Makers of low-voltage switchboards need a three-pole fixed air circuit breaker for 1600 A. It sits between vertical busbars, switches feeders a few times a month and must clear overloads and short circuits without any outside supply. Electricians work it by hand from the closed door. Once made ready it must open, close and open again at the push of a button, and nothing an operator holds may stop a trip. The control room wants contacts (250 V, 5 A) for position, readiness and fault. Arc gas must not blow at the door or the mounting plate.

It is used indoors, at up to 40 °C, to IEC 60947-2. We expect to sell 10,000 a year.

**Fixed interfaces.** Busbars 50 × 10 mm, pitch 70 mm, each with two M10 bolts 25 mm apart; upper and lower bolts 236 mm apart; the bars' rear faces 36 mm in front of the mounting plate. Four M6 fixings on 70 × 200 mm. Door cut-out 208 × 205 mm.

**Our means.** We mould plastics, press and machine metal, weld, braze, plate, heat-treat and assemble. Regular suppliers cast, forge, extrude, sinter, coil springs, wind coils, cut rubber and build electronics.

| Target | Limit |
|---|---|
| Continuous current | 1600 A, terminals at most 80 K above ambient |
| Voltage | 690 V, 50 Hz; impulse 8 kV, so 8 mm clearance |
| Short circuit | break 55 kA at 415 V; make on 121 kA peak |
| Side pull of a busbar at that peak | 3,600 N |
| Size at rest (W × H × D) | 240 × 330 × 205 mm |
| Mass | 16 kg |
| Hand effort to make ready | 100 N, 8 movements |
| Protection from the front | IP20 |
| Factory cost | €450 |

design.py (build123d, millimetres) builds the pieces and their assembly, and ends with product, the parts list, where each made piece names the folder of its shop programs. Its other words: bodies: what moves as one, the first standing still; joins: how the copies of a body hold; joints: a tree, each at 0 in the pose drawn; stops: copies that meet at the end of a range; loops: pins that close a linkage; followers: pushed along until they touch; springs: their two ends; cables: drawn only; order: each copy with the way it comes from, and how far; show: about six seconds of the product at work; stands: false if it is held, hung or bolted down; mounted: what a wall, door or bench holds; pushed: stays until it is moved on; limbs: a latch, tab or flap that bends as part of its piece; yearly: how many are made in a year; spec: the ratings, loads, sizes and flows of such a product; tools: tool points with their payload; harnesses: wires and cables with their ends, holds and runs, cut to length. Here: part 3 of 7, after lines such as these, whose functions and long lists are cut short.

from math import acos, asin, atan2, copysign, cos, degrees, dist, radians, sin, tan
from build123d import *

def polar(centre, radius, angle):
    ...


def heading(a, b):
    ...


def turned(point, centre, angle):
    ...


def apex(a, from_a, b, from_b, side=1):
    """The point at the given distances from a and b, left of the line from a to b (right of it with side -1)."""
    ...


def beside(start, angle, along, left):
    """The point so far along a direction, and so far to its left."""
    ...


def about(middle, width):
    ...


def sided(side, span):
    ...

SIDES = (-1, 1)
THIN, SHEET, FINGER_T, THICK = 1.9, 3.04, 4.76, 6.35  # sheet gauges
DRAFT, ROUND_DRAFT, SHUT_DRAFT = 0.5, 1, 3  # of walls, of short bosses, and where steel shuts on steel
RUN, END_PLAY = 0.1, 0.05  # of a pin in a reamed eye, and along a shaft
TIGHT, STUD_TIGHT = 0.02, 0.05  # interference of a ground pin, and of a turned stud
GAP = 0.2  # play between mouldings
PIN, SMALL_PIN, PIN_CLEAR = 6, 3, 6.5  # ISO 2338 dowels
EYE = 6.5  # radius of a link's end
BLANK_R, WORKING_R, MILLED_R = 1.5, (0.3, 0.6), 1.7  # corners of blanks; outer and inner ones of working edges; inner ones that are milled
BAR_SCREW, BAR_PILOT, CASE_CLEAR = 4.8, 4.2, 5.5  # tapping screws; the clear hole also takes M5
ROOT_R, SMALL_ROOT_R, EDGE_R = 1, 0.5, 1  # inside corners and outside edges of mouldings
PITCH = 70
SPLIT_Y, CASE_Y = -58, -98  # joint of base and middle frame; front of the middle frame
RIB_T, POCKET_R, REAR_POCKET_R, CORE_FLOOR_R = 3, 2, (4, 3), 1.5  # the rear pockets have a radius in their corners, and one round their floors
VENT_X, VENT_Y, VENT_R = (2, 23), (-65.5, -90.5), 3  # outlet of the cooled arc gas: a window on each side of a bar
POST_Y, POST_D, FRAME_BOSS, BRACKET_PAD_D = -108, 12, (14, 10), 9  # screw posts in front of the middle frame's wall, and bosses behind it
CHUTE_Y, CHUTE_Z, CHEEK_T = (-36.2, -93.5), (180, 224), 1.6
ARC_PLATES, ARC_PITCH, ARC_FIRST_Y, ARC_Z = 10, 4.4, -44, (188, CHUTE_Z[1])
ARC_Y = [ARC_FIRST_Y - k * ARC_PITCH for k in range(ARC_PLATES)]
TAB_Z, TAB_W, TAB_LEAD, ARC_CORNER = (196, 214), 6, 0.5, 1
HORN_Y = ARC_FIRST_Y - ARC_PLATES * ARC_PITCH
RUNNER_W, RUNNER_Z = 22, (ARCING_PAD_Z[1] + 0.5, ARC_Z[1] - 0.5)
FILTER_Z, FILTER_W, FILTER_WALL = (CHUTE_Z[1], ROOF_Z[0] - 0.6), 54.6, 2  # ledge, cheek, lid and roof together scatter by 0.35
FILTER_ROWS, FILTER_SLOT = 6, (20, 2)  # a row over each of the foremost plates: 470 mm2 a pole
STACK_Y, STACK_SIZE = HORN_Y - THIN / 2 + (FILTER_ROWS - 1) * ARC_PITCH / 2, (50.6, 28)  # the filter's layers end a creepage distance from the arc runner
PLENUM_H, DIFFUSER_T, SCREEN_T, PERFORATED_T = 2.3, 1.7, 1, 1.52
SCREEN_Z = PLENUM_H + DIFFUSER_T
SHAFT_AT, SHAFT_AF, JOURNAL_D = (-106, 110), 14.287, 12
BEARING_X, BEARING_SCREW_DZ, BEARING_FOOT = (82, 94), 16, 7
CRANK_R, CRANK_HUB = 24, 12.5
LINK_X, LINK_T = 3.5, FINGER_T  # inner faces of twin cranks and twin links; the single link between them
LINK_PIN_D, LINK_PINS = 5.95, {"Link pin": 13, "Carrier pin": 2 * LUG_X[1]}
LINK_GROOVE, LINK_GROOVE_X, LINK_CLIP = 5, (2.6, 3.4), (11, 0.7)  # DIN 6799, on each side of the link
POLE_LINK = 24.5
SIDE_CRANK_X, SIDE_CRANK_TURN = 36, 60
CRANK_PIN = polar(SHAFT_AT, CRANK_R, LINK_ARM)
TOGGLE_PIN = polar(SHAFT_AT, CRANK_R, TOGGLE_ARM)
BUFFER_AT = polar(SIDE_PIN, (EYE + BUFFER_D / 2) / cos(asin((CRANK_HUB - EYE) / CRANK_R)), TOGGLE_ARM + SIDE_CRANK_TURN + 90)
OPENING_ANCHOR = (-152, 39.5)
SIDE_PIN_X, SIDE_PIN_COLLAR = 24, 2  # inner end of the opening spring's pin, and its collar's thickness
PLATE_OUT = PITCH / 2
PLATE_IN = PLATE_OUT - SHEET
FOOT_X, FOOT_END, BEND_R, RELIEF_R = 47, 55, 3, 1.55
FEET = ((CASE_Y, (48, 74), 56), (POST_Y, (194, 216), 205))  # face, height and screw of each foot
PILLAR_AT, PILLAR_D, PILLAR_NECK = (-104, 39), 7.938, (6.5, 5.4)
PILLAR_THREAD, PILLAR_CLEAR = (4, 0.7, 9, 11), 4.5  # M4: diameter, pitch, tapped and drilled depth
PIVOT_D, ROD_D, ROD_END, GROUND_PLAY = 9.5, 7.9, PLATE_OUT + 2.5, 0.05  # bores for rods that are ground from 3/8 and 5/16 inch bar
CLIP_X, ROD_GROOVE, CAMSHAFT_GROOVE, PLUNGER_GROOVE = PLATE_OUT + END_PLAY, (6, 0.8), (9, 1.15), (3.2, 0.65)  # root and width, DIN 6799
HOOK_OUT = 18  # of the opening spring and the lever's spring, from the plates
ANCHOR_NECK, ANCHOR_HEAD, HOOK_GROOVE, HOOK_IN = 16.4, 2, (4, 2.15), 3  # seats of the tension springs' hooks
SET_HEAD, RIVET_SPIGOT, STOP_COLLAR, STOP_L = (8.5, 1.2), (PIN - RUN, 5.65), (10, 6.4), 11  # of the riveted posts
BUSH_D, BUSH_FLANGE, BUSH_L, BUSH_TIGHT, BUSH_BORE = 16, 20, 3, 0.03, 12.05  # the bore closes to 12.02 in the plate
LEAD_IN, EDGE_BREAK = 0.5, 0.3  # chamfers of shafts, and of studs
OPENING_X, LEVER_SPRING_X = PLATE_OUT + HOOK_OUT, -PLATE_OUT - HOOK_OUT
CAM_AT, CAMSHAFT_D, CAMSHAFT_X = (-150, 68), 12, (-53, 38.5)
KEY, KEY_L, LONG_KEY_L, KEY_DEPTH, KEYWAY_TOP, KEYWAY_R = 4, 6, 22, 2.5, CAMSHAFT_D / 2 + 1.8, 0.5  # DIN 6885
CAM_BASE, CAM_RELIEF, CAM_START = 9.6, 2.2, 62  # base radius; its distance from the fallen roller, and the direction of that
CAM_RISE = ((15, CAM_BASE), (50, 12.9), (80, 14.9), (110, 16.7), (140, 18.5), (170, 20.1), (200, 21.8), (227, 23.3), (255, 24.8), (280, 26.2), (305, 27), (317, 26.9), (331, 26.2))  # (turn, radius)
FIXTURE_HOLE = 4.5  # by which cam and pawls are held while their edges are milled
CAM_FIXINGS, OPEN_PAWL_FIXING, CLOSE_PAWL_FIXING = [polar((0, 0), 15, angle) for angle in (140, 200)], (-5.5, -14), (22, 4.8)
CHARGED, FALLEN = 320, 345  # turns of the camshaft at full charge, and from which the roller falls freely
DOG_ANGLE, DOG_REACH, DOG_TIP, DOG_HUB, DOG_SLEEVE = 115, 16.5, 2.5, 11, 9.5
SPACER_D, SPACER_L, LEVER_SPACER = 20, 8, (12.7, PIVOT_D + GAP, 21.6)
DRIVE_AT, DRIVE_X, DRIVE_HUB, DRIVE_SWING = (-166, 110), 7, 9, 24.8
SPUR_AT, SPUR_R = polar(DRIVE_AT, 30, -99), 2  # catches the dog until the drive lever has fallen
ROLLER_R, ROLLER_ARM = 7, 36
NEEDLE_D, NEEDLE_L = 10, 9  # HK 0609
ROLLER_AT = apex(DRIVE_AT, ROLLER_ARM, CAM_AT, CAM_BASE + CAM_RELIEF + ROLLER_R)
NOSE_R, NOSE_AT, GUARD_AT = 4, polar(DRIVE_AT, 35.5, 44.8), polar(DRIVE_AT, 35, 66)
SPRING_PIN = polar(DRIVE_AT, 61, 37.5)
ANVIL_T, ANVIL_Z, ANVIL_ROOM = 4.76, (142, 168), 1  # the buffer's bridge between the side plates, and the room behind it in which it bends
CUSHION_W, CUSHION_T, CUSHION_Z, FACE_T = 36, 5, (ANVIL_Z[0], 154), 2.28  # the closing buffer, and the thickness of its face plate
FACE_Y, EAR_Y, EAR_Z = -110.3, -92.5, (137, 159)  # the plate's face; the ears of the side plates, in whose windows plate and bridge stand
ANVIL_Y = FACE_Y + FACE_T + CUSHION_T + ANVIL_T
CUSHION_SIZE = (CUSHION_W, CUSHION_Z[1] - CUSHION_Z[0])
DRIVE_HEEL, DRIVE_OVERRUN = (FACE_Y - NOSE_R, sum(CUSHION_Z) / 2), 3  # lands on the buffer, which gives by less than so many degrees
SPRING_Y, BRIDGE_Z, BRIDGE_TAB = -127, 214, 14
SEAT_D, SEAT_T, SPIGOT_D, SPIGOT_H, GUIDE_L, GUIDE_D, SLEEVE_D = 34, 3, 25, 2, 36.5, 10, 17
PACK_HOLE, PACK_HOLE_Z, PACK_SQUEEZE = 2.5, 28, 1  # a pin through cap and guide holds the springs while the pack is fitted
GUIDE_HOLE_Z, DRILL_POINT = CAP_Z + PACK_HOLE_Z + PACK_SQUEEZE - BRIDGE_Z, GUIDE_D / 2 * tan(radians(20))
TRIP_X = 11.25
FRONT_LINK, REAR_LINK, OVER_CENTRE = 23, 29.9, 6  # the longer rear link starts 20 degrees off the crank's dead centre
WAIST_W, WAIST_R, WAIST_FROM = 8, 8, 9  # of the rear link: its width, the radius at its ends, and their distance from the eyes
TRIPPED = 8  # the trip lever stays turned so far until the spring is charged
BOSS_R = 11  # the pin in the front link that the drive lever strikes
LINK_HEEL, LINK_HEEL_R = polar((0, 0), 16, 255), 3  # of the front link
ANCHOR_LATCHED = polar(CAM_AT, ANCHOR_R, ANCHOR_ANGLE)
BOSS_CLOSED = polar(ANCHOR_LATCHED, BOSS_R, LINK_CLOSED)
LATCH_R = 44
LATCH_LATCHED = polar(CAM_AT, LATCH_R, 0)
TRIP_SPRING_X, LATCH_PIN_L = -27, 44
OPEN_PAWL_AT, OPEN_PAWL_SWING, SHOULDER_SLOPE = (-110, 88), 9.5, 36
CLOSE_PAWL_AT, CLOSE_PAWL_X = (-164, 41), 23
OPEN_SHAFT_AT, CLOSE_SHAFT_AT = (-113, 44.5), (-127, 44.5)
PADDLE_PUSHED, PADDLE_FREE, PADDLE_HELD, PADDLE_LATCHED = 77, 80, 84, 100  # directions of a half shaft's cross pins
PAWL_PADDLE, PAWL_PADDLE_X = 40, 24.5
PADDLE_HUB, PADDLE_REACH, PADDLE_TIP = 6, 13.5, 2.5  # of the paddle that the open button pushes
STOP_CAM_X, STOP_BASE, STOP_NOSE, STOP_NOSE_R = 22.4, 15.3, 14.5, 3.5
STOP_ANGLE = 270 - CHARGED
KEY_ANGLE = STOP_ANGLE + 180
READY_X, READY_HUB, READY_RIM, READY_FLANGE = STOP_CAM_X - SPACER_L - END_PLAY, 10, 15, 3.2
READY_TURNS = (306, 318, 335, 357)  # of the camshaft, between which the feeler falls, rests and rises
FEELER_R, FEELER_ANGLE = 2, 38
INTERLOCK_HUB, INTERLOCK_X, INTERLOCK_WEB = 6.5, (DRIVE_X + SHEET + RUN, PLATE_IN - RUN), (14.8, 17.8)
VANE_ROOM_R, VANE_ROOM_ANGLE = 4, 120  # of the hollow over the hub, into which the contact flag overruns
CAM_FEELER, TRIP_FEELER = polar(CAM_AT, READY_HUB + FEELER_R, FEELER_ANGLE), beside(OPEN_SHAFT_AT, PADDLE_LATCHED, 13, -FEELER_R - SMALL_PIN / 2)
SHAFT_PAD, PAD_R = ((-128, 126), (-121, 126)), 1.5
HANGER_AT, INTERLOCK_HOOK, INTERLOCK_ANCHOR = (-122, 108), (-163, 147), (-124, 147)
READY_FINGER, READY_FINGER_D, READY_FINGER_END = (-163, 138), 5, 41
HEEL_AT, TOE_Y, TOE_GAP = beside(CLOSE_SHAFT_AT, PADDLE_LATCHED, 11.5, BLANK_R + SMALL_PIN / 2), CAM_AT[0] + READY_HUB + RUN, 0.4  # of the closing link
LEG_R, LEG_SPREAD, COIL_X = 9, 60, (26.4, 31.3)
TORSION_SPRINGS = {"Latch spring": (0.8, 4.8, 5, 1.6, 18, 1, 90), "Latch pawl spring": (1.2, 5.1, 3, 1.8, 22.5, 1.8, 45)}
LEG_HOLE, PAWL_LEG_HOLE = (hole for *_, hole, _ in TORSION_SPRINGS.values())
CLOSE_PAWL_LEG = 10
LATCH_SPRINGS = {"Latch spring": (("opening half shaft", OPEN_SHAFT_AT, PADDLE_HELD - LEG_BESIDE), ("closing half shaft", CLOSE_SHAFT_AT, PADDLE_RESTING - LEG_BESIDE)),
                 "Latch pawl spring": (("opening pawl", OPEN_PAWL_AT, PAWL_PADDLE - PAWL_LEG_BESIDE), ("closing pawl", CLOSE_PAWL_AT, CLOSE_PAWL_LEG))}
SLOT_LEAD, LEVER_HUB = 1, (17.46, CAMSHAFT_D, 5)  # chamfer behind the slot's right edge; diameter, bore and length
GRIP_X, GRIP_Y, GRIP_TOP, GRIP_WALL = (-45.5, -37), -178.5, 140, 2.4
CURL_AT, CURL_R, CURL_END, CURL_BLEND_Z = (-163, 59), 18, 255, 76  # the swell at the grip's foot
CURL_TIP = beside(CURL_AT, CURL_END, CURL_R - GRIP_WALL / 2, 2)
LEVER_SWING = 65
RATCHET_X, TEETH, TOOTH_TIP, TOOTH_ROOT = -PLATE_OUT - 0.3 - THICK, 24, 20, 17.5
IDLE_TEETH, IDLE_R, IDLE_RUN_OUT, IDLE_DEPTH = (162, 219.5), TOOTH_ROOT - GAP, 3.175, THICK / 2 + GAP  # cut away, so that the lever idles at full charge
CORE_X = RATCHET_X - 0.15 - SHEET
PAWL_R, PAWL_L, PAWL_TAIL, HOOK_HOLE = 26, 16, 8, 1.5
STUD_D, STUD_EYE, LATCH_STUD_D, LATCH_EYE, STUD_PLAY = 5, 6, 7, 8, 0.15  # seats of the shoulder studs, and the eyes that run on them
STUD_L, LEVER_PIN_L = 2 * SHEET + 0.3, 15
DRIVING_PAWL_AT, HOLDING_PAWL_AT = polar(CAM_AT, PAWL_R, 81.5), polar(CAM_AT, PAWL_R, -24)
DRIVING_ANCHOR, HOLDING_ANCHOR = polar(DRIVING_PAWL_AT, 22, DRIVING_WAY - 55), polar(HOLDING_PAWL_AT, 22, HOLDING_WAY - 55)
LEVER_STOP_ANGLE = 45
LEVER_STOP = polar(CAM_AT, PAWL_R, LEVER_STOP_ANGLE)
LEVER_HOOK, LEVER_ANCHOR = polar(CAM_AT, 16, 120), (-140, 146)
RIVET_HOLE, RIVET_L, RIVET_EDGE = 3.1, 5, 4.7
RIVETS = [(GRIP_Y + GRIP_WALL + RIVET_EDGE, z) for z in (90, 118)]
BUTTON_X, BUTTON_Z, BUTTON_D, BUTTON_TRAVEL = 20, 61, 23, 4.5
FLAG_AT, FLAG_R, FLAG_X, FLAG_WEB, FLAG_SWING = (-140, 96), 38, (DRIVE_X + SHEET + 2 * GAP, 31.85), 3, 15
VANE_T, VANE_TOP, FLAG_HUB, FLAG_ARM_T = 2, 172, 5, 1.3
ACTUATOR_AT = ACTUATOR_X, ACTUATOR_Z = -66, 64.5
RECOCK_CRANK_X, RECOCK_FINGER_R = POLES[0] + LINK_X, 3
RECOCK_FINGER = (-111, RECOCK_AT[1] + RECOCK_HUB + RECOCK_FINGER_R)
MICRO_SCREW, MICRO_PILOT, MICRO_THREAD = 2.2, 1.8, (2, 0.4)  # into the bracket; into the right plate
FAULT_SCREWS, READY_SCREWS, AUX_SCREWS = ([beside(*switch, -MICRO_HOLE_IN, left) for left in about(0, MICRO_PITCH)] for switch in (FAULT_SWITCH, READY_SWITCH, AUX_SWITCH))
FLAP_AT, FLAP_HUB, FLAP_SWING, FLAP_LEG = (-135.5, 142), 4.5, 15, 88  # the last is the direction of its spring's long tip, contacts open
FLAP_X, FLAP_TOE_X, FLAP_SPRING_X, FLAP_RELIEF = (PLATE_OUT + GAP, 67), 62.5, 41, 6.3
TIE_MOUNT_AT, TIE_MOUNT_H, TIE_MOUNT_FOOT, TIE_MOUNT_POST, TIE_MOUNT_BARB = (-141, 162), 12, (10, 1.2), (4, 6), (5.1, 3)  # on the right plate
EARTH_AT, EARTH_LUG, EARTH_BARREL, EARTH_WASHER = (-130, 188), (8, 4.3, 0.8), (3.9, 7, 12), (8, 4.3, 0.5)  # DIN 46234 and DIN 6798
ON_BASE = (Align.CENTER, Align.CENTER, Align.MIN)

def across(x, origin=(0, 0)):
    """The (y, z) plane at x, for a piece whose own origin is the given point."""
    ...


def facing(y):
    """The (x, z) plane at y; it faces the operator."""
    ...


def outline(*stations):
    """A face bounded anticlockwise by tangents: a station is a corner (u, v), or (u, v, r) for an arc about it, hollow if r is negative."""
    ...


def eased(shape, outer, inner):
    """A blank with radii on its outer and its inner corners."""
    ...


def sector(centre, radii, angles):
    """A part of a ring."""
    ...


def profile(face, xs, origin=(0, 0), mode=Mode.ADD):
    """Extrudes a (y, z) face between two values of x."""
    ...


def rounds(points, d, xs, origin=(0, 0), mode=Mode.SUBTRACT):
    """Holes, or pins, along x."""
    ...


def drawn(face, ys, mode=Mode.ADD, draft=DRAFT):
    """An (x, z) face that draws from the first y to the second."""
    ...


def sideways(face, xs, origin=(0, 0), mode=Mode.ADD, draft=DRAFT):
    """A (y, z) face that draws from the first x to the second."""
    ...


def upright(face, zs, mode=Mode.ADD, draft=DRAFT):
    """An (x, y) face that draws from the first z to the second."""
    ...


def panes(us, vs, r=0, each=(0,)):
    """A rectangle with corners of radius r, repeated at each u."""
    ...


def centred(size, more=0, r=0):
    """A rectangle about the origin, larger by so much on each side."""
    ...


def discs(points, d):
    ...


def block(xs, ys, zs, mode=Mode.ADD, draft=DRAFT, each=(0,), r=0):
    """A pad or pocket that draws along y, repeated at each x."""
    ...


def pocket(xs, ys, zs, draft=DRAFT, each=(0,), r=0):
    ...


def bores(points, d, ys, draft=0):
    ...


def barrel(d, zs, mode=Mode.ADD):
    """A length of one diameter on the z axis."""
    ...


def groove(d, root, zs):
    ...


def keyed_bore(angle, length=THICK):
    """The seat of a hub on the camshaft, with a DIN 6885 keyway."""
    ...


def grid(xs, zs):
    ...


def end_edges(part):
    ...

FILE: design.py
def make_arc_runner():
    """Steel strip, brazed to the upper terminal, that leads the arc off the arcing pad."""
    with BuildPart() as runner:
        block(about(0, RUNNER_W), (0, -THIN), (0, RUNNER_Z[1] - RUNNER_Z[0]), draft=0, r=POCKET_R)
    return runner.part


def make_chute_cheek():
    """Gassing wall of glass-mat polyester, with a slot for each tab of the plates."""
    with BuildPart() as cheek:
        with BuildSketch(across(0, (CHUTE_Y[0], CHUTE_Z[0]))):
            with Locations((sum(CHUTE_Y) / 2, sum(CHUTE_Z) / 2)):
                RectangleRounded(CHUTE_Y[0] - CHUTE_Y[1], CHUTE_Z[1] - CHUTE_Z[0], 1.5)
            with Locations(*grid([y - THIN / 2 for y in (*ARC_Y, HORN_Y)], TAB_Z)):
                Rectangle(THIN + RUN, TAB_W + RUN, mode=Mode.SUBTRACT)
        extrude(amount=CHEEK_T)
    return cheek.part


# ---- Exhaust filter, each piece about the middle of its layers
def filter_slots():
    with BuildSketch(mode=Mode.PRIVATE) as slots:
        with GridLocations(sum(VENT_X), ARC_PITCH, 2, FILTER_ROWS):
            SlotOverall(*FILTER_SLOT)
    return slots.sketch


def make_filter_frame():
    """Lid of the chute. The gas gathers under it, rises through three layers, and leaves by two windows; the bar between them backs the layers, and the roof's bar backs it."""
    height, stack = FILTER_Z[1] - FILTER_Z[0], SCREEN_Z + SCREEN_T + PERFORATED_T + GAP
    (back, front), inner = [y - STACK_Y for y in CHUTE_Y], about(0, STACK_SIZE[0] + 2 * GAP)
    with BuildPart() as frame:
        upright(panes(about(0, FILTER_W), (front, back), BLANK_R), (0, height))
        fillet(frame.edges().group_by(Axis.Z)[-1], EDGE_BREAK)
        upright(centred(STACK_SIZE, GAP, POCKET_R), (0, stack), Mode.SUBTRACT)
        upright(panes(inner, (0, back - FILTER_WALL), POCKET_R), (0, PLENUM_H), Mode.SUBTRACT)
        for side in SIDES:
            upright(panes(sided(side, VENT_X), [y - STACK_Y for y in VENT_Y], VENT_R), (height, stack), Mode.SUBTRACT)
    return frame.part


def make_diffuser():
    """Stands on the arc plates. Its slots lie over the plates' edges, so that no jet of gas reaches the screen straight."""
    with BuildPart() as diffuser:
        upright(centred(STACK_SIZE, r=POCKET_R), (SCREEN_Z, 0))
        upright(centred((STACK_SIZE[0] - 2 * FILTER_WALL, 2 * STACK_SIZE[1])), (0, PLENUM_H), Mode.SUBTRACT, SHUT_DRAFT)
        extrude(filter_slots(), SCREEN_Z, mode=Mode.SUBTRACT)
    return diffuser.part


def make_filter_screen():
    """Layers of stainless wire mesh that cool the gas and catch drops of metal."""
    with BuildPart() as screen:
        extrude(centred(STACK_SIZE, r=POCKET_R), SCREEN_T)
    return screen.part


def make_metal_filter():
    """Slotted plate that backs the screen and cools the gas. Its bars lie over the diffuser's, and bear 5 bar with 140 MPa."""
    with BuildPart() as plate:
        extrude(centred(STACK_SIZE, r=POCKET_R) - filter_slots(), PERFORATED_T)
    return plate.part


# ---- Pole shaft
def make_pole_shaft():
    """Hexagon bar along z. Its two journals are ground in line after the cranks are welded on."""
    with BuildPart() as shaft:
        with BuildSketch():
            RegularPolygon(SHAFT_AF / 2, 6, major_radius=False)
        extrude(amount=BEARING_X[0] - GAP, both=True)
        barrel(JOURNAL_D - RUN, about(0, 2 * BEARING_X[1]))
        chamfer(end_edges(shaft), LEAD_IN)
    return shaft.part


def crank(*fingers):
    """One eye drives a pole link; the other takes the toggle or the opening spring, or works the switch flap."""
    with BuildPart() as plate:
        profile(eased(sum(fingers, outline((*SHAFT_AT, CRANK_HUB), (*CRANK_PIN, EYE), (*TOGGLE_PIN, EYE))), BLANK_R, BLANK_R), (0, SHEET), SHAFT_AT)
        rounds([CRANK_PIN, TOGGLE_PIN], PIN, (0, SHEET), SHAFT_AT)
        with BuildSketch(across(0)):
            RegularPolygon(SHAFT_AF / 2 + 0.04, 6, major_radius=False, rotation=30)
        extrude(amount=SHEET, mode=Mode.SUBTRACT)
    return plate.part


def make_crank():
    return crank()


def make_recock_crank():
    """Its finger presses the recock lever down in the second half of the opening stroke."""
    return crank(outline((*SHAFT_AT, 5), (*RECOCK_FINGER, RECOCK_FINGER_R)))


def bearing_blank(bore):
    """Sintered bronze pedestal; the origin is in the middle of its bore."""
    back, xs = CASE_Y - SHAFT_AT[0], about(0, BEARING_X[1] - BEARING_X[0])
    front, end = back - BEARING_FOOT, BEARING_SCREW_DZ + 6
    with BuildPart() as bearing:
        profile(outline((back - 1, 1 - end, 1), (back - 1, end - 1, 1), (front + 1, end - 1, 1), (front - 1, 11.2, -1), (0, 0, 10), (front - 1, -11.2, -1), (front + 1, 1 - end, 1)), xs)
        rounds([(0, 0)], bore, xs)
    return bearing.part


def make_shaft_bearing():
    with BuildPart() as bearing:
        add(bearing_blank(JOURNAL_D))
        bores(grid([0], about(0, 2 * BEARING_SCREW_DZ)), CASE_CLEAR, (0, CASE_Y - SHAFT_AT[0]))
    return bearing.part


def make_pole_link():
    with BuildPart() as link:
        profile(outline((0, 0, EYE), (POLE_LINK, 0, EYE)), about(0, LINK_T))
        rounds([(0, 0), (POLE_LINK, 0)], PIN, about(0, LINK_T))
    return link.part


def make_link_pin(name):
    """Slips in by hand. A clip on each side of the link, inside the fork, keeps it there."""
    with BuildPart() as pin:
        barrel(LINK_PIN_D, about(0, LINK_PINS[name]))
        chamfer(end_edges(pin), EDGE_BREAK)
        for side in SIDES:
            groove(LINK_PIN_D, LINK_GROOVE, sided(side, LINK_GROOVE_X))
    return pin.part


SIDE_PIN_L = OPENING_X + HOOK_IN - SIDE_PIN_X
SIDE_COLLAR_Z = [OPENING_X + HOOK_IN - SIDE_CRANK_X - SHEET - out for out in (SIDE_PIN_COLLAR, 0)]


def make_opening_spring_pin():
    """Welded to the side crank at its collar. The opening spring hangs on its neck; its other end works the contact flag and the interlock."""
    with BuildPart() as pin:
        add(necked_pin(SIDE_PIN_L, LINK_PIN_D))
        barrel(PILLAR_D, SIDE_COLLAR_Z)
    return pin.part

# ---- Mechanism
def side_plate(side, holes):
    """A mechanism plate with two feet bent outward and a throat for the pole shaft; x = 0 is its inner face."""
    xs, reach = sided(side, (0, SHEET)), BEND_R + SHEET
    with BuildPart() as plate:
        shape = outline((CLOSE_PAWL_AT[0], CLOSE_PAWL_AT[1], 7.5), (CASE_Y - 3.2, 36.5, 3), (CASE_Y - 3.2, 97.5, 3), (-120, 103.5, -3), (-130, 108, -4),
                        (-124, 127, -10), (EAR_Y - 3, EAR_Z[0] + 3, 3), (EAR_Y - 3, EAR_Z[1] - 3, 3), (POST_Y + 2.8, EAR_Z[1] + 3, -3), (POST_Y - 3.2, 226, 3),
                        (SPRING_Y - 7, 222, 7), (-150, 150), (*DRIVE_AT, 9), (-172, 85, -6), (-172, 55, -6))
        profile(shape, xs)
        for y, zs, screw_z in FEET:
            pocket(xs, (y, y - reach), zs, draft=0)
            for z in (zs[0] - RELIEF_R, zs[1] + RELIEF_R):
                profile(outline((y, z, RELIEF_R), (y - reach - 0.5, z, RELIEF_R)), xs, mode=Mode.SUBTRACT)
            with BuildSketch(Plane.XY.offset(zs[0])):
                add(sector((side * reach, y - reach), (BEND_R, reach), (90, 90 + 90 * side)))
            extrude(amount=zs[1] - zs[0], dir=(0, 0, 1))
            block(sided(side, (reach, FOOT_END - PLATE_IN)), (y, y - SHEET), zs, draft=0)
            bores([(side * (FOOT_X - PLATE_IN), screw_z)], CASE_CLEAR, (y, y - SHEET))
        rounds([CAM_AT], BUSH_D, xs)
        pocket(xs, about(SPRING_Y, BRIDGE_TAB), (BRIDGE_Z, BRIDGE_Z + THICK), draft=0)
        pocket(xs, (FACE_Y - RUN, ANVIL_Y), about(sum(CUSHION_Z) / 2, CUSHION_SIZE[1] + RUN), draft=0)
        rounds([DRIVE_AT, OPEN_PAWL_AT, OPEN_SHAFT_AT, CLOSE_SHAFT_AT], ROD_D, xs)
        rounds([PILLAR_AT], PILLAR_CLEAR, xs)
        rounds([FLAG_AT], STUD_D, xs)
        for points, d in holes:
            rounds(points, d, xs)
    return plate.part


def make_left_plate():
    return side_plate(-1, [([HOLDING_PAWL_AT], STUD_D), ([LEVER_STOP, LEVER_ANCHOR], PIN), ([HOLDING_ANCHOR], SMALL_PIN), ([EARTH_AT], PILLAR_CLEAR)])


def make_right_plate():
    legs, pawl_legs = ([polar(centre, LEG_R, angle + LEG_SPREAD) for _, centre, angle in springs] for springs in LATCH_SPRINGS.values())
    return side_plate(1, [([CLOSE_PAWL_AT], LATCH_STUD_D), ([BUFFER_AT], PIN - TIGHT), ([OPENING_ANCHOR], PIN), ([FLAP_AT], STUD_D), ([INTERLOCK_ANCHOR], SMALL_PIN),
                          ([TIE_MOUNT_AT], PILLAR_CLEAR), (READY_SCREWS + AUX_SCREWS, MICRO_THREAD[0]), (legs, LEG_HOLE), ([*pawl_legs, polar(FLAP_AT, LEG_R, FLAP_LEG + LEG_SPREAD)], PAWL_LEG_HOLE)])


def clip_grooves():
    for side in SIDES:
        groove(ROD_D, ROD_GROOVE[0], sided(side, (CLIP_X, CLIP_X + ROD_GROOVE[1])))


def make_pivot_bar():
    """Shouldered bar that spaces the plates and carries the drive lever."""
    with BuildPart() as bar:
        barrel(ROD_D - GROUND_PLAY, about(0, 2 * ROD_END))
        chamfer(end_edges(bar), LEAD_IN)
        barrel(PIVOT_D - GROUND_PLAY, about(0, 2 * PLATE_IN))
        clip_grooves()
    return bar.part


def make_lever_spacer():
    return tube(*LEVER_SPACER)


def make_pillar():
    """Spaces the plates; the trip lever's spring is hooked on its neck."""
    thread, pitch, depth, drilled = PILLAR_THREAD
    with BuildPart() as pillar:
        barrel(PILLAR_D, about(0, 2 * PLATE_IN))
        chamfer(end_edges(pillar), LEAD_IN)
        groove(PILLAR_D, PILLAR_NECK[0], about(TRIP_SPRING_X, PILLAR_NECK[1]))
        for side in SIDES:
            barrel(thread, sided(side, (PLATE_IN, PLATE_IN - depth)), Mode.SUBTRACT)
            barrel(thread - pitch, sided(side, (PLATE_IN, PLATE_IN - drilled)), Mode.SUBTRACT)
    return pillar.part


def necked_pin(length, d=PIN):
    """A pin with a neck for a spring's hook, near the end at its origin."""
    with BuildPart() as pin:
        barrel(d, (0, length))
        chamfer(end_edges(pin), LEAD_IN)
        groove(d, HOOK_GROOVE[0], about(HOOK_IN, HOOK_GROOVE[1]))
    return pin.part


def make_latch_pin():
    return necked_pin(LATCH_PIN_L)


def shaft_groove(x, size):
    root, width = size
    profile(discs([(0, 0)], 2 * CAMSHAFT_D) - discs([(0, 0)], root), (x, x + width), mode=Mode.SUBTRACT)


KEYS = ((READY_X + SPACER_L / 2, KEY_ANGLE), (RATCHET_X + THICK / 2, KEY_ANGLE), (STOP_CAM_X + THICK / 2, STOP_ANGLE), (-STOP_CAM_X - THICK / 2, KEY_ANGLE))  # x, direction
KEYWAYS = ((0, DOG_ANGLE, LONG_KEY_L), *[(x, angle, KEY_L + KEY) for x, angle in KEYS])
CAM_CLIP_X = (CORE_X - LEVER_HUB[2] - RUN - CAMSHAFT_GROOVE[1], CLIP_X)


def make_camshaft():
    """Along x, with five keyways and two grooves for clips."""
    with BuildPart() as shaft:
        rounds([(0, 0)], CAMSHAFT_D - GROUND_PLAY, CAMSHAFT_X, mode=Mode.ADD)
        chamfer(shaft.edges().filter_by(GeomType.CIRCLE), LEAD_IN)
        for x in CAM_CLIP_X:
            shaft_groove(x, CAMSHAFT_GROOVE)
        for x, angle, length in KEYWAYS:
            with BuildSketch(Plane(radial(x, (0, 0), CAMSHAFT_D / 2 - KEY_DEPTH, angle - KEY_ANGLE + 90))):
                SlotOverall(length + RUN, KEY)
            extrude(amount=KEY, mode=Mode.SUBTRACT)
    return shaft.part


def make_key():
    """Square-ended, and no longer than its hub is wide."""
    with BuildPart() as key:
        profile(panes(about(0, KEY), (0, KEY), GAP), about(0, KEY_L))
    return key.part


def make_camshaft_bush(stock=0):
    """Oil-filled bronze; its flange lies inside the plate."""
    with BuildPart() as bush:
        rounds([(0, 0)], BUSH_FLANGE, (-BUSH_L, 0), mode=Mode.ADD)
        rounds([(0, 0)], BUSH_D + BUSH_TIGHT + stock, (0, BUSH_L), mode=Mode.ADD)
        rounds([(0, 0)], BUSH_BORE - stock, about(0, 2 * BUSH_L))
    return bush.part


def cam_lobe():
    """A spiral that rises to its crest, falls a little onto the latch, and ends in the release flank."""
    rise = [polar((0, 0), radius, CAM_START - turn) for turn, radius in CAM_RISE]
    foot, hollow = (polar((0, 0), radius, CAM_START - FALLEN) for radius in (CAM_BASE, CAM_BASE + ROLLER_R + 0.5))
    flank = apex(hollow, ROLLER_R + 0.5, rise[-1], (dist(hollow, rise[-1]) ** 2 - (ROLLER_R + 0.5) ** 2) ** 0.5)
    with BuildSketch(mode=Mode.PRIVATE) as lobe:
        with BuildLine():
            RadiusArc(foot, rise[0], CAM_BASE)
            for k in range(0, len(rise) - 2, 2):
                ThreePointArc(*rise[k:k + 3])
            Line(rise[-1], flank)
            RadiusArc(flank, foot, -ROLLER_R - 0.5)
        make_face()
        fillet(lobe.vertices().sort_by_distance((*rise[-1], 0))[0], 1)
    return lobe.sketch


def make_charging_cam():
    with BuildPart() as cam:
        profile(cam_lobe(), (0, THICK))
        keyed_bore(DOG_ANGLE)
        rounds(CAM_FIXINGS, FIXTURE_HOLE, (0, THICK))
    return cam.part


def make_overrun_dog():
    """The released camshaft would fly on under the roller: this tooth lands on the drive lever's spur, which lets it by only when the contacts are closed."""
    with BuildPart() as dog:
        tooth = outline((DOG_HUB - 2, 0, DOG_TIP + 1.5), (DOG_REACH, 0, DOG_TIP))
        profile(eased(discs([(0, 0)], 2 * DOG_HUB) + tooth, BLANK_R, BLANK_R), (0, TRIP_X - END_PLAY - DRIVE_X))
        rounds([(0, 0)], 2 * DOG_SLEEVE, (0, SPACER_L), mode=Mode.ADD)
        keyed_bore(0, SPACER_L)
    return dog.part


def make_stop_cam():
    """Its nose lands on the closing pawl at full charge; a second one lifts the spring flag."""
    with BuildPart() as cam:
        profile(eased(discs([(0, 0)], 2 * STOP_BASE) + discs([(STOP_NOSE, 0)], 2 * STOP_NOSE_R), *WORKING_R), (0, THICK))
        keyed_bore(0)
    return cam.part


def make_ready_cam():
    """Its rim holds the interlock up; its notch lets it down only at full charge."""
    reach = (READY_RIM + 2 * FEELER_R, READY_HUB + FEELER_R - GAP, READY_HUB + FEELER_R - GAP, READY_RIM + 2 * FEELER_R)
    notch = outline(*[(*polar((0, 0), radius, FEELER_ANGLE - turn), FEELER_R + GAP) for radius, turn in zip(reach, READY_TURNS)])
    with BuildPart() as cam:
        profile(eased(discs([(0, 0)], 2 * READY_RIM) - notch, BLANK_R, BLANK_R), (0, READY_FLANGE))
        rounds([(0, 0)], 2 * READY_HUB, (0, SPACER_L), mode=Mode.ADD)
        keyed_bore(KEY_ANGLE, SPACER_L)
    return cam.part


def ratchet_blank():
    step = 360 / TEETH
    teeth = outline(*[polar((0, 0), r, k * step + lead) for k in range(TEETH) for r, lead in ((TOOTH_ROOT, 0), (TOOTH_TIP, 0), (TOOTH_TIP, 3), (TOOTH_ROOT, step - 2))])
    with BuildPart() as wheel:
        profile(eased(teeth, WORKING_R[0], WORKING_R[0]), (0, THICK))
        keyed_bore(KEY_ANGLE)
    return wheel.part


def make_ratchet_wheel():
    """The holding pawl's side has all its teeth; the driving pawl's side lacks four."""
    with BuildPart() as wheel:
        add(ratchet_blank())
        profile(sector((0, 0), (IDLE_R, TOOTH_TIP + 1), IDLE_TEETH), (0, IDLE_DEPTH), mode=Mode.SUBTRACT)
        for angle in IDLE_TEETH:
            profile(outline(*[(*polar((0, 0), r + IDLE_RUN_OUT / 2, angle), IDLE_RUN_OUT / 2) for r in (IDLE_R, TOOTH_TIP)]), (0, IDLE_DEPTH), mode=Mode.SUBTRACT)
    return wheel.part


TAIL_ANGLE = -125  # of a ratchet pawl's spring tail, from its tip


def make_ratchet_pawl():
    """Drives the wheel from the lever, or holds it from the plate; the tip lies along +y."""
    tail = polar((0, 0), PAWL_TAIL, TAIL_ANGLE)
    with BuildPart() as pawl:
        shape = outline((0, 0, 5.4), (*tail, 2.5), (-0.2, -7, -1.5), (PAWL_L - 2.7, -4, BLANK_R), (PAWL_L, 0), (PAWL_L - 5, -2.4))
        profile(eased(shape, WORKING_R[0], BLANK_R), (0, SHEET))
        rounds([(0, 0)], STUD_EYE, (0, SHEET))
        rounds([tail], HOOK_HOLE, (0, SHEET))
    return pawl.part


def make_lever_core():
    """Steel arm of the charging lever; the two shoulders of its hub meet the stop pin."""
    half = degrees(asin(PIN / 2 / PAWL_R))
    rest, end = LEVER_STOP_ANGLE + half, LEVER_STOP_ANGLE - half - LEVER_SWING
    with BuildPart() as core:
        shape = outline((*CAM_AT, 16), polar(CAM_AT, 29, end - 16), polar(CAM_AT, 29, end), polar(CAM_AT, 21, end), polar(CAM_AT, 21, (rest + end) / 2), polar(CAM_AT, 21, rest),
                        polar(CAM_AT, 30, rest), (*RIVETS[1], RIVET_EDGE), (RIVETS[0][0], RIVETS[0][1] - 2, RIVET_EDGE))
        profile(eased(shape, BLANK_R, BLANK_R), (0, SHEET), CAM_AT)
        rounds([CAM_AT], CAMSHAFT_D, (0, SHEET), CAM_AT)
        rounds([DRIVING_PAWL_AT], STUD_D, (0, SHEET), CAM_AT)
        rounds([DRIVING_ANCHOR, LEVER_HOOK], SMALL_PIN, (0, SHEET), CAM_AT)
        rounds(RIVETS, RIVET_HOLE, (0, SHEET), CAM_AT)
    return core.part


def make_lever_hub():
    """Welded to the lever and reamed with it. On this long bearing the grip's tip tilts by less than half of its room in the slot."""
    return tube(*LEVER_HUB)


GRIP_WEB = (CORE_X + SHEET, CORE_X + RIVET_L)


def make_lever_grip():
    """Dark face of the charging lever, which swells at its foot and curls round the ratchet; the origin is on the camshaft."""
    half = GRIP_WALL / 2
    tip, blend, end = (GRIP_Y + half, GRIP_TOP - half), (GRIP_Y - CURL_R, CURL_BLEND_Z), grid([CURL_TIP[0]], about(CURL_TIP[1], GRIP_WALL))
    with BuildPart() as grip:
        face = outline((*tip, half), (*blend, -CURL_R), (*CURL_AT, CURL_R), *end, (*CURL_AT, GRIP_WALL - CURL_R), (*blend, CURL_R + GRIP_WALL))
        for x in GRIP_X:
            sideways(face, (GRIP_WEB[0], x), CAM_AT, draft=ROUND_DRAFT)
        # The web stiffens it from the tip to the end of the curl
        web = outline(tip, (*blend, -CURL_R - half), (*CURL_AT, CURL_R - half), (CURL_TIP[0] - 1, CURL_TIP[1]), (*CAM_AT, -TOOTH_TIP - 2),
                      (*RIVETS[0], RIVET_EDGE), (*DRIVING_ANCHOR, -SMALL_PIN), (*RIVETS[1], RIVET_EDGE))
        profile(web, GRIP_WEB, CAM_AT)
        rounds(RIVETS, RIVET_HOLE, GRIP_WEB, CAM_AT)
    return grip.part


def drive_hook():
    return outline((*DRIVE_AT, DRIVE_HUB), (*SPUR_AT, SPUR_R), (*polar(DRIVE_AT, 23, -74), -4), (*polar(CAM_AT, 19.5, 97), -3.5), (*ROLLER_AT, EYE), (*polar(DRIVE_AT, 42, 0), 7),
                   (*DRIVE_HEEL, NOSE_R), (*SPRING_PIN, EYE), (*GUARD_AT, NOSE_R), (*NOSE_AT, NOSE_R), (*polar(DRIVE_AT, 35, 29), -4.5), (*polar(DRIVE_AT, 33, 5), -5))


def make_drive_lever():
    """One of two hooks. The nose straightens the toggle; the guard beyond it keeps the toggle unlatched until the spring is charged.
    The heel ends the closing stroke on the buffer."""
    with BuildPart() as lever:
        profile(drive_hook(), (0, SHEET), DRIVE_AT)
        rounds([turned(CAM_AT, DRIVE_AT, DRIVE_OVERRUN)], 2 * DOG_HUB, (0, SHEET), DRIVE_AT)  # clears the dog's hub while the buffer gives
        for point, d in ((DRIVE_AT, PIVOT_D), (ROLLER_AT, PIN - TIGHT), (SPRING_PIN, PIN - TIGHT), (TOGGLE_PIN, PIN + 0.5)):  # the last lets the crank's pin through
            rounds([point], d, (0, SHEET), DRIVE_AT)
    return lever.part


def make_buffer_bridge():
    """Tempered beam that leads the closing blow into the side plates, in whose windows its tabs stand; the origin is on its back, between them."""
    with BuildPart() as bridge:
        with BuildSketch(facing(0)):
            add(panes(about(0, 2 * (PLATE_IN - RUN)), [z - sum(CUSHION_Z) / 2 for z in ANVIL_Z]))
            Rectangle(2 * PLATE_OUT, CUSHION_SIZE[1])
        extrude(amount=ANVIL_T)
        fillet(bridge.edges().filter_by(Axis.Y).group_by(Axis.Z)[-1], BEND_R)
        fillet(bridge.edges().filter_by(Axis.Y).filter_by(lambda edge: abs(edge.center().X) > PLATE_IN), BLANK_R)
    return bridge.part


def make_closing_buffer():
    """Polyurethane pad, bonded between plate and bridge, that takes the 3.5 J which are left after closing."""
    with BuildPart() as pad:
        drawn(centred(CUSHION_SIZE, r=POCKET_R), (0, -CUSHION_T), draft=0)
    return pad.part


def make_buffer_plate():
    """Hard face of the closing buffer; it spreads the blow of the two heels, and its ends slide in the side plates' windows."""
    with BuildPart() as plate:
        drawn(centred((2 * PLATE_OUT, CUSHION_SIZE[1] - GAP), r=BLANK_R), (0, -FACE_T), draft=0)
    return plate.part


def make_roller():
    """Runs on needles, so that the cam starts by itself from its latch."""
    with BuildPart() as roller:
        barrel(2 * ROLLER_R, about(0, 2 * (DRIVE_X - GAP)))
        chamfer(end_edges(roller), LEAD_IN)
        barrel(NEEDLE_D - TIGHT, about(0, 2 * DRIVE_X), Mode.SUBTRACT)
    return roller.part


def make_spring_cap():
    """Slides on the guide and bears on the drive lever's upper roller; the origin is on the outer spring's seat."""
    with BuildPart() as cap:
        barrel(SEAT_D, (-SEAT_T, 0))
        barrel(SPIGOT_D, (0, SPIGOT_H))
        barrel(SLEEVE_D, (0, GUIDE_L))
        barrel(GUIDE_D, (DRILL_POINT - GAP, GUIDE_L), Mode.SUBTRACT)
        with Locations((0, 0, -GAP)):
            Cone(0, GUIDE_D / 2, DRILL_POINT, align=ON_BASE, mode=Mode.SUBTRACT)
        chamfer(end_edges(cap), LEAD_IN)
        roots = ((SPIGOT_D, 0), (SLEEVE_D, SPIGOT_H))
        fillet([edge for edge in cap.edges().filter_by(GeomType.CIRCLE) if (round(2 * edge.radius), round(edge.arc_center.Z)) in roots], 0.5)
        bores([(0, PACK_HOLE_Z)], PACK_HOLE, about(0, SLEEVE_D))
    return cap.part


def make_spring_guide():
    """Hangs from the bridge, on whose underside its origin is. The inner spring stands on its collar."""
    with BuildPart() as guide:
        barrel(GUIDE_D + STUD_TIGHT, (0, THICK))
        barrel(SPIGOT_D, (0, -SPIGOT_H))
        barrel(GUIDE_D - GAP, (0, -GUIDE_L))
        chamfer(end_edges(guide), LEAD_IN)
        bores([(0, GUIDE_HOLE_Z)], PACK_HOLE, about(0, GUIDE_D))
    return guide.part


def make_spring_bridge():
    """Takes the closing spring's thrust; a tab at each end stands in a side plate."""
    with BuildPart() as bridge:
        with BuildSketch():
            RectangleRounded(2 * PLATE_IN, SEAT_D, 3)
            RectangleRounded(2 * PLATE_OUT, BRIDGE_TAB + 2 * TIGHT, LEAD_IN)
            Circle(GUIDE_D / 2, mode=Mode.SUBTRACT)
        extrude(amount=THICK)
    return bridge.part


def make_front_link():
    """As the trip lever escapes, the heel meets the pivot bar and throws the knee over: 12 mm past centre before the lever is on its stop."""
    with BuildPart() as link:
        arms = outline((0, 0, EYE), (FRONT_LINK, 0, EYE)) + outline((0, 0, EYE), (*LINK_HEEL, LINK_HEEL_R))
        profile(eased(arms, BLANK_R, BEND_R), (0, SHEET))
        rounds([(0, 0)], PIN + RUN, (0, SHEET))
        rounds([(BOSS_R, 0)], PIN - TIGHT, (0, SHEET))
        rounds([(FRONT_LINK, 0)], PIN, (0, SHEET))
    return link.part


def make_rear_link():
    """Its waist passes under the spring cap's roller as the toggle folds with the spring discharged. It fits either way round."""
    ends, side = (WAIST_FROM, REAR_LINK - WAIST_FROM), WAIST_W / 2 + WAIST_R
    with BuildPart() as link:
        shape = outline((0, 0, EYE), *[(along, -side, -WAIST_R) for along in ends], (REAR_LINK, 0, EYE), *[(along, side, -WAIST_R) for along in ends[::-1]])
        profile(shape, about(0, LINK_T))
        rounds([(0, 0), (REAR_LINK, 0)], PIN, about(0, LINK_T))
    return link.part


TRIP_RANGE = (-TRIPPED - 0.8, 3)


def make_trip_lever():
    """One of two plates that anchor the toggle, drawn latched. Its shoulder stops the toggle past centre; its fork spans the pawl shaft."""
    fork, reach = heading(CAM_AT, OPEN_PAWL_AT), dist(CAM_AT, OPEN_PAWL_AT)
    half = degrees(asin(ROD_D / 2 / reach))
    low, high = fork - TRIPPED - TRIP_RANGE[1] - half, fork - TRIPPED - TRIP_RANGE[0] + half
    shoulder = BOSS_CLOSED[1] - PIN / 2
    with BuildPart() as lever:
        shape = outline((*CAM_AT, 11), (*LATCH_LATCHED, 6), polar(CAM_AT, reach + 4, low), polar(CAM_AT, reach - 5.5, low), polar(CAM_AT, reach - 5.5, high), polar(CAM_AT, reach + 4, high),
                        polar(CAM_AT, reach + 4, high + 8), (-127, 105, -3), (BOSS_CLOSED[0] + 6, shoulder), (BOSS_CLOSED[0] - 3.5, shoulder), (*ANCHOR_LATCHED, 7),
                        (*turned(DRIVE_AT, CAM_AT, -TRIPPED - TRIP_RANGE[1]), -7))
        profile(eased(shape, BLANK_R, BLANK_R), (0, SHEET), CAM_AT)
        rounds([CAM_AT], CAMSHAFT_D, (0, SHEET), CAM_AT)
        rounds([ANCHOR_LATCHED, LATCH_LATCHED], PIN - TIGHT, (0, SHEET), CAM_AT)
    return lever.part


def pawl_tail(pivot, shaft, swing=0):
    """The corners of a pawl's tail, which rests on its half shaft and sweeps over the flat, and the circle that it ends on."""
    reach = dist(pivot, shaft)
    first = heading(pivot, shaft) + degrees(asin((ROD_D / 2 + RUN) / reach)) + swing
    last = first + degrees(8.5 / reach)
    return [polar(pivot, reach + more, angle) for more, angle in ((-6, first), (1, first), (1, last), (-6, last))], discs([pivot], 2 * (reach - GAP))


def make_opening_pawl():
    """Drawn pushed aside. Latched, its sloping shoulder lies over the trip lever's pin, which tries to push it off. The latches run greased."""
    tail, sweep_circle = pawl_tail(OPEN_PAWL_AT, OPEN_SHAFT_AT, -OPEN_PAWL_SWING)
    touch = polar(LATCH_LATCHED, PIN / 2, 90 + SHOULDER_SLOPE)
    flank_y = LATCH_LATCHED[0] - PIN / 2
    root = polar(touch, (flank_y - touch[0]) / cos(radians(SHOULDER_SLOPE)), SHOULDER_SLOPE)
    notch = [turned(p, OPEN_PAWL_AT, -OPEN_PAWL_SWING) for p in ((flank_y, LATCH_LATCHED[1] - 5), root, polar(touch, 1.5, SHOULDER_SLOPE))]
    with BuildPart() as pawl:
        shape = outline((*OPEN_PAWL_AT, 7), (*beside(OPEN_PAWL_AT, 0, *OPEN_PAWL_FIXING), 5.5), (-117, 68, 4), *tail, *notch,
                        polar(CAM_AT, LATCH_R - PIN / 2, TRIPPED - 2), polar(CAM_AT, LATCH_R - PIN / 2, TRIPPED + 2), polar(CAM_AT, LATCH_R - PIN / 2, TRIPPED + 5))
        profile(eased(shape & sweep_circle, WORKING_R[0], MILLED_R), about(0, THICK), OPEN_PAWL_AT)
        rounds([(0, 0)], ROD_D - GROUND_PLAY - TIGHT, about(0, THICK))
        rounds([OPEN_PAWL_FIXING], FIXTURE_HOLE, about(0, THICK))
    return pawl.part


def make_closing_pawl():
    """Its hook rides on the stop cam and catches the nose at full charge."""
    tail, sweep_circle = pawl_tail(CLOSE_PAWL_AT, CLOSE_SHAFT_AT)
    tip = WORKING_R[1]
    hook = apex(CAM_AT, STOP_BASE + tip + 0.02, polar(CAM_AT, STOP_NOSE, STOP_ANGLE + CHARGED), STOP_NOSE_R + tip + 0.05)
    with BuildPart() as pawl:
        shape = outline((*CLOSE_PAWL_AT, 6.5), (-142, 44, 5), *tail, polar(hook, 4.5, -3), (*hook, tip), polar(hook, 3.5, 258))
        profile(eased(shape & sweep_circle, WORKING_R[0], MILLED_R), (0, SHEET), CLOSE_PAWL_AT)
        rounds([(0, 0)], LATCH_EYE, (0, SHEET))
        rounds([CLOSE_PAWL_FIXING], FIXTURE_HOLE, (0, SHEET))
        rounds([polar((0, 0), LEG_R, CLOSE_PAWL_LEG)], PAWL_LEG_HOLE, (0, SHEET))
    return pawl.part


def make_opening_paddle():
    """Gives the open button's stem a flat face twice its own width; it points along +y."""
    face = SMALL_PIN / 2
    with BuildPart() as paddle:
        arm = outline((0, face - PADDLE_TIP - 1, PADDLE_TIP + 1), (PADDLE_REACH, face - PADDLE_TIP, PADDLE_TIP))
        profile(eased(discs([(0, 0)], 2 * PADDLE_HUB) + arm, BLANK_R, BLANK_R), about(0, THICK))
        rounds([(0, 0)], ROD_D - GROUND_PLAY - TIGHT, about(0, THICK))
    return paddle.part


def interlock_blank():
    """Lever on the pivot bar. It is lifted by the ready cam unless the spring is charged, by the opening half shaft's pin unless that is latched and at rest,
    and by the pole shaft's pin unless the contacts are open. When it falls, its finger presses the ready switch."""
    web, boss_x = INTERLOCK_WEB, PLATE_OUT - STUD_L
    over, under = (beside(CAM_FEELER, FEELER_ANGLE, 6, left) for left in (6, -6))
    hollow = polar(DRIVE_AT, INTERLOCK_HUB + VANE_ROOM_R + RUN, VANE_ROOM_ANGLE)
    shape = outline((*DRIVE_AT, INTERLOCK_HUB), (*over, -3), (*CAM_FEELER, FEELER_R), (*under, -3), (*TRIP_FEELER, FEELER_R + 1), (-114, 81, -8), (*HANGER_AT, 6),
                    *[(*end, PAD_R + 1) for end in SHAFT_PAD[::-1]], (-152, 126, -5), (*INTERLOCK_HOOK, 4), (*hollow, -VANE_ROOM_R))
    with BuildPart() as lever:
        profile(shape, web, DRIVE_AT)
        profile(outline((-152, 108, 2), (-133, 92, 2), (-133, 116, 2)), web, DRIVE_AT, Mode.SUBTRACT)
        for x in INTERLOCK_X:
            sideways(discs([DRIVE_AT], 2 * INTERLOCK_HUB - GAP), (web[0], x), DRIVE_AT, draft=ROUND_DRAFT)
        spine = outline((*polar(DRIVE_AT, INTERLOCK_HUB - 1, 60), 1.2), (*INTERLOCK_HOOK, 1.2))
        for face, x in ((discs([TRIP_FEELER], 2 * FEELER_R), BUTTON_X + FEELER_R), (outline(*[(*end, PAD_R) for end in SHAFT_PAD]), FLAG_X[1] - FLAG_WEB - 2 * GAP),
                        (spine + discs([INTERLOCK_HOOK], 7), boss_x), (discs([READY_FINGER], READY_FINGER_D), READY_FINGER_END)):
            sideways(eased(face, SMALL_ROOT_R, ROOT_R), (web[1], x), DRIVE_AT)
        for x in INTERLOCK_X:
            sideways(discs([DRIVE_AT], PIVOT_D - GAP), (x, web[0]), DRIVE_AT, Mode.SUBTRACT)
        rounds([HANGER_AT], STUD_D, web, DRIVE_AT)
        sideways(discs([INTERLOCK_HOOK], SMALL_PIN + 0.5), (web[0], boss_x - SHEET), DRIVE_AT, Mode.SUBTRACT)
        rounds([INTERLOCK_HOOK], SMALL_PIN + TIGHT, (boss_x - SHEET, boss_x), DRIVE_AT)
    return lever.part


def make_closing_interlock():
    with BuildPart() as lever:
        add(interlock_blank())
        rounds([(0, 0)], PIVOT_D + RUN, INTERLOCK_X)
    return lever.part

def make_closing_link():
    """Hangs from the interlock, between the close button and the half shaft's pin. Lifted, it lets the button pass under it,
    and can't fall again until the button is let go: one push closes only once."""
    with BuildPart() as link:
        shape = outline((*HANGER_AT, 5.5), (TOE_Y + 10, CAM_AT[1] + 4, 10), (TOE_Y, HEEL_AT[1] - BLANK_R), (*HEEL_AT, BLANK_R), (TOE_Y + 16, CAM_AT[1] + 2, -10))
        profile(eased(shape, WORKING_R[1], BLANK_R), (0, SHEET), HANGER_AT)
        rounds([(0, 0)], STUD_EYE, (0, SHEET))
    return link.part


# Each shaft's ends, its cross pins, and for each flat its ends and the way it faces while the pins point along y
LATCH_SHAFTS = {
    "Opening half shaft": ((ACTUATOR_X - 5, ROD_END), (ACTUATOR_X, BUTTON_X), [(about(0, THICK + 2), heading(OPEN_SHAFT_AT, OPEN_PAWL_AT) - PADDLE_FREE)]),
    "Closing half shaft": (about(0, 2 * ROD_END), [BUTTON_X], [((CLOSE_PAWL_X - 0.8, CLOSE_PAWL_X + 2 * SHEET), heading(CLOSE_SHAFT_AT, CLOSE_PAWL_AT) - PADDLE_FREE)]),
    "Pawl shaft": (about(0, 2 * ROD_END), [PAWL_PADDLE_X], []),
}
ROD_CLIP_X, FLAT_R = (-CLIP_X - ROD_GROOVE[1], CLIP_X), 0.76


def make_latch_shaft(name):
    """A shaft along x with cross holes along y; its flats are cut down to its axis."""
    ends, paddles, flats = LATCH_SHAFTS[name]
    with BuildPart() as shaft:
        rounds([(0, 0)], ROD_D - GROUND_PLAY, ends, mode=Mode.ADD)
        chamfer(shaft.edges().filter_by(GeomType.CIRCLE), LEAD_IN)
        for x in ROD_CLIP_X:
            shaft_groove(x, ROD_GROOVE)
        bores(grid(paddles, [0]), SMALL_PIN, about(0, ROD_D))
        for xs, direction in flats:
            extrude(Rot(X=direction) * panes(xs, (0, ROD_D), FLAT_R), ROD_D, both=True, mode=Mode.SUBTRACT)
    return shaft.part


# Hole, the shank's diameter and length, and the head's diameter and height
STUDS = {"Pivot stud": (STUD_D, STUD_EYE - STUD_PLAY, STUD_L, 8, 1.5), "Flap stud": (STUD_D, STUD_EYE - STUD_PLAY, FLAP_X[1] + RUN - PLATE_IN, 8, 1.5),
         "Latch stud": (LATCH_STUD_D, LATCH_EYE - STUD_PLAY, PLATE_OUT - CLOSE_PAWL_X + RUN, 11, 1.5),
         "Pawl spring pin": (SMALL_PIN, SMALL_PIN + STUD_TIGHT, STUD_L, 5, 1), "Lever spring pin": (SMALL_PIN, SMALL_PIN + STUD_TIGHT, LEVER_PIN_L, 5, 1)}


def make_stud(name):
    """A headed pin whose knurled end is pressed into a plate; a pivot's goes in up to a shoulder, which sets the end play. The shank points to -z."""
    d, shank, length, head_d, head_h = STUDS[name]
    with BuildPart() as pin:
        barrel(d + STUD_TIGHT, (SHEET - length, -length))
        barrel(shank, (0, SHEET - length))
        barrel(head_d, (0, head_h))
        chamfer(end_edges(pin), EDGE_BREAK)
    return pin.part


def riveted_end(is_set):
    """The spigot that goes through a side plate, before or after its head is spun over."""
    if is_set:
        barrel(PIN, (0, -SHEET))
        barrel(SET_HEAD[0], (-SHEET, -SHEET - SET_HEAD[1]))
    else:
        barrel(RIVET_SPIGOT[0], (0, -RIVET_SPIGOT[1]))


def make_spring_anchor(is_set=True):
    """Post with a head, and a groove for a tension spring's hook; the origin is on its shoulder."""
    with BuildPart() as anchor:
        riveted_end(is_set)
        barrel(PIVOT_D, (0, HOOK_OUT + ANCHOR_NECK / 2 + ANCHOR_HEAD))
        chamfer(end_edges(anchor), EDGE_BREAK)
        groove(PIVOT_D, PIN, about(HOOK_OUT, ANCHOR_NECK))
        groove(PIN, HOOK_GROOVE[0], about(HOOK_OUT, HOOK_GROOVE[1]))
    return anchor.part


def make_lever_stop(is_set=True):
    """Ends the charging lever's swing both ways; its collar stands on the left plate."""
    with BuildPart() as stop:
        riveted_end(is_set)
        barrel(STOP_COLLAR[0], (0, STOP_COLLAR[1]))
        barrel(PIN, (0, STOP_L))
        chamfer(end_edges(stop), EDGE_BREAK)
    return stop.part


def leg_xs(wire):
    """Where a torsion spring's legs leave its coils."""
    return COIL_X[0] + (wire + RUN) / 2, COIL_X[1] - wire / 2 - RUN


def make_latch_spring(name):
    """Torsion spring along x, its coils drawn as a ring: the long tip bears on a latch, the short one stands in the right plate.
    A half shaft's gives 40 N mm; a pawl's gives 175, which draws its tail back over the half shaft's edge."""
    wire, coil_r, _, bend_r, long_tip, *_ = TORSION_SPRINGS[name]
    tangent = degrees(acos(coil_r / LEG_R))
    with BuildPart() as spring:
        rounds([(0, 0)], 2 * coil_r + wire + RUN, COIL_X, mode=Mode.ADD)
        rounds([(0, 0)], 2 * coil_r - wire - RUN, COIL_X)
        for x, tip_x, angle, lead in zip(leg_xs(wire), (long_tip, PLATE_OUT), (0, LEG_SPREAD), (tangent, -tangent)):
            with BuildLine() as leg:
                FilletPolyline((x, *polar((0, 0), coil_r, angle + lead)), (x, *polar((0, 0), LEG_R, angle)), (tip_x, *polar((0, 0), LEG_R, angle)), radius=bend_r)
            with BuildSketch(Plane(leg.wire() @ 0, z_dir=leg.wire() % 0)):
                Circle(wire / 2)
            sweep(path=leg.wire())
    return spring.part


def flag(side, top, limbs):
    """A curved vane with two fields on a thin arm; the origin is on its pivot."""
    span, outer = (top, top + 2 * FLAG_SWING + 3), FLAG_X[1]
    with BuildPart() as vane:
        sideways(sector(FLAG_AT, (FLAG_R - VANE_T, FLAG_R), span), sided(side, FLAG_X[::-1]), FLAG_AT)
        arm = outline((*FLAG_AT, FLAG_HUB), *[polar(FLAG_AT, FLAG_R - VANE_T / 2, span[1] - angle) for angle in (FLAG_SWING + 3, 0)])
        profile(arm, sided(side, (outer - FLAG_ARM_T, outer)), FLAG_AT)
        for shape in (discs([FLAG_AT], 2 * FLAG_HUB), *limbs):
            profile(shape, sided(side, (outer - FLAG_WEB, outer)), FLAG_AT)
        rounds([(0, 0)], STUD_EYE + RUN, about(0, PITCH))
    return vane.part
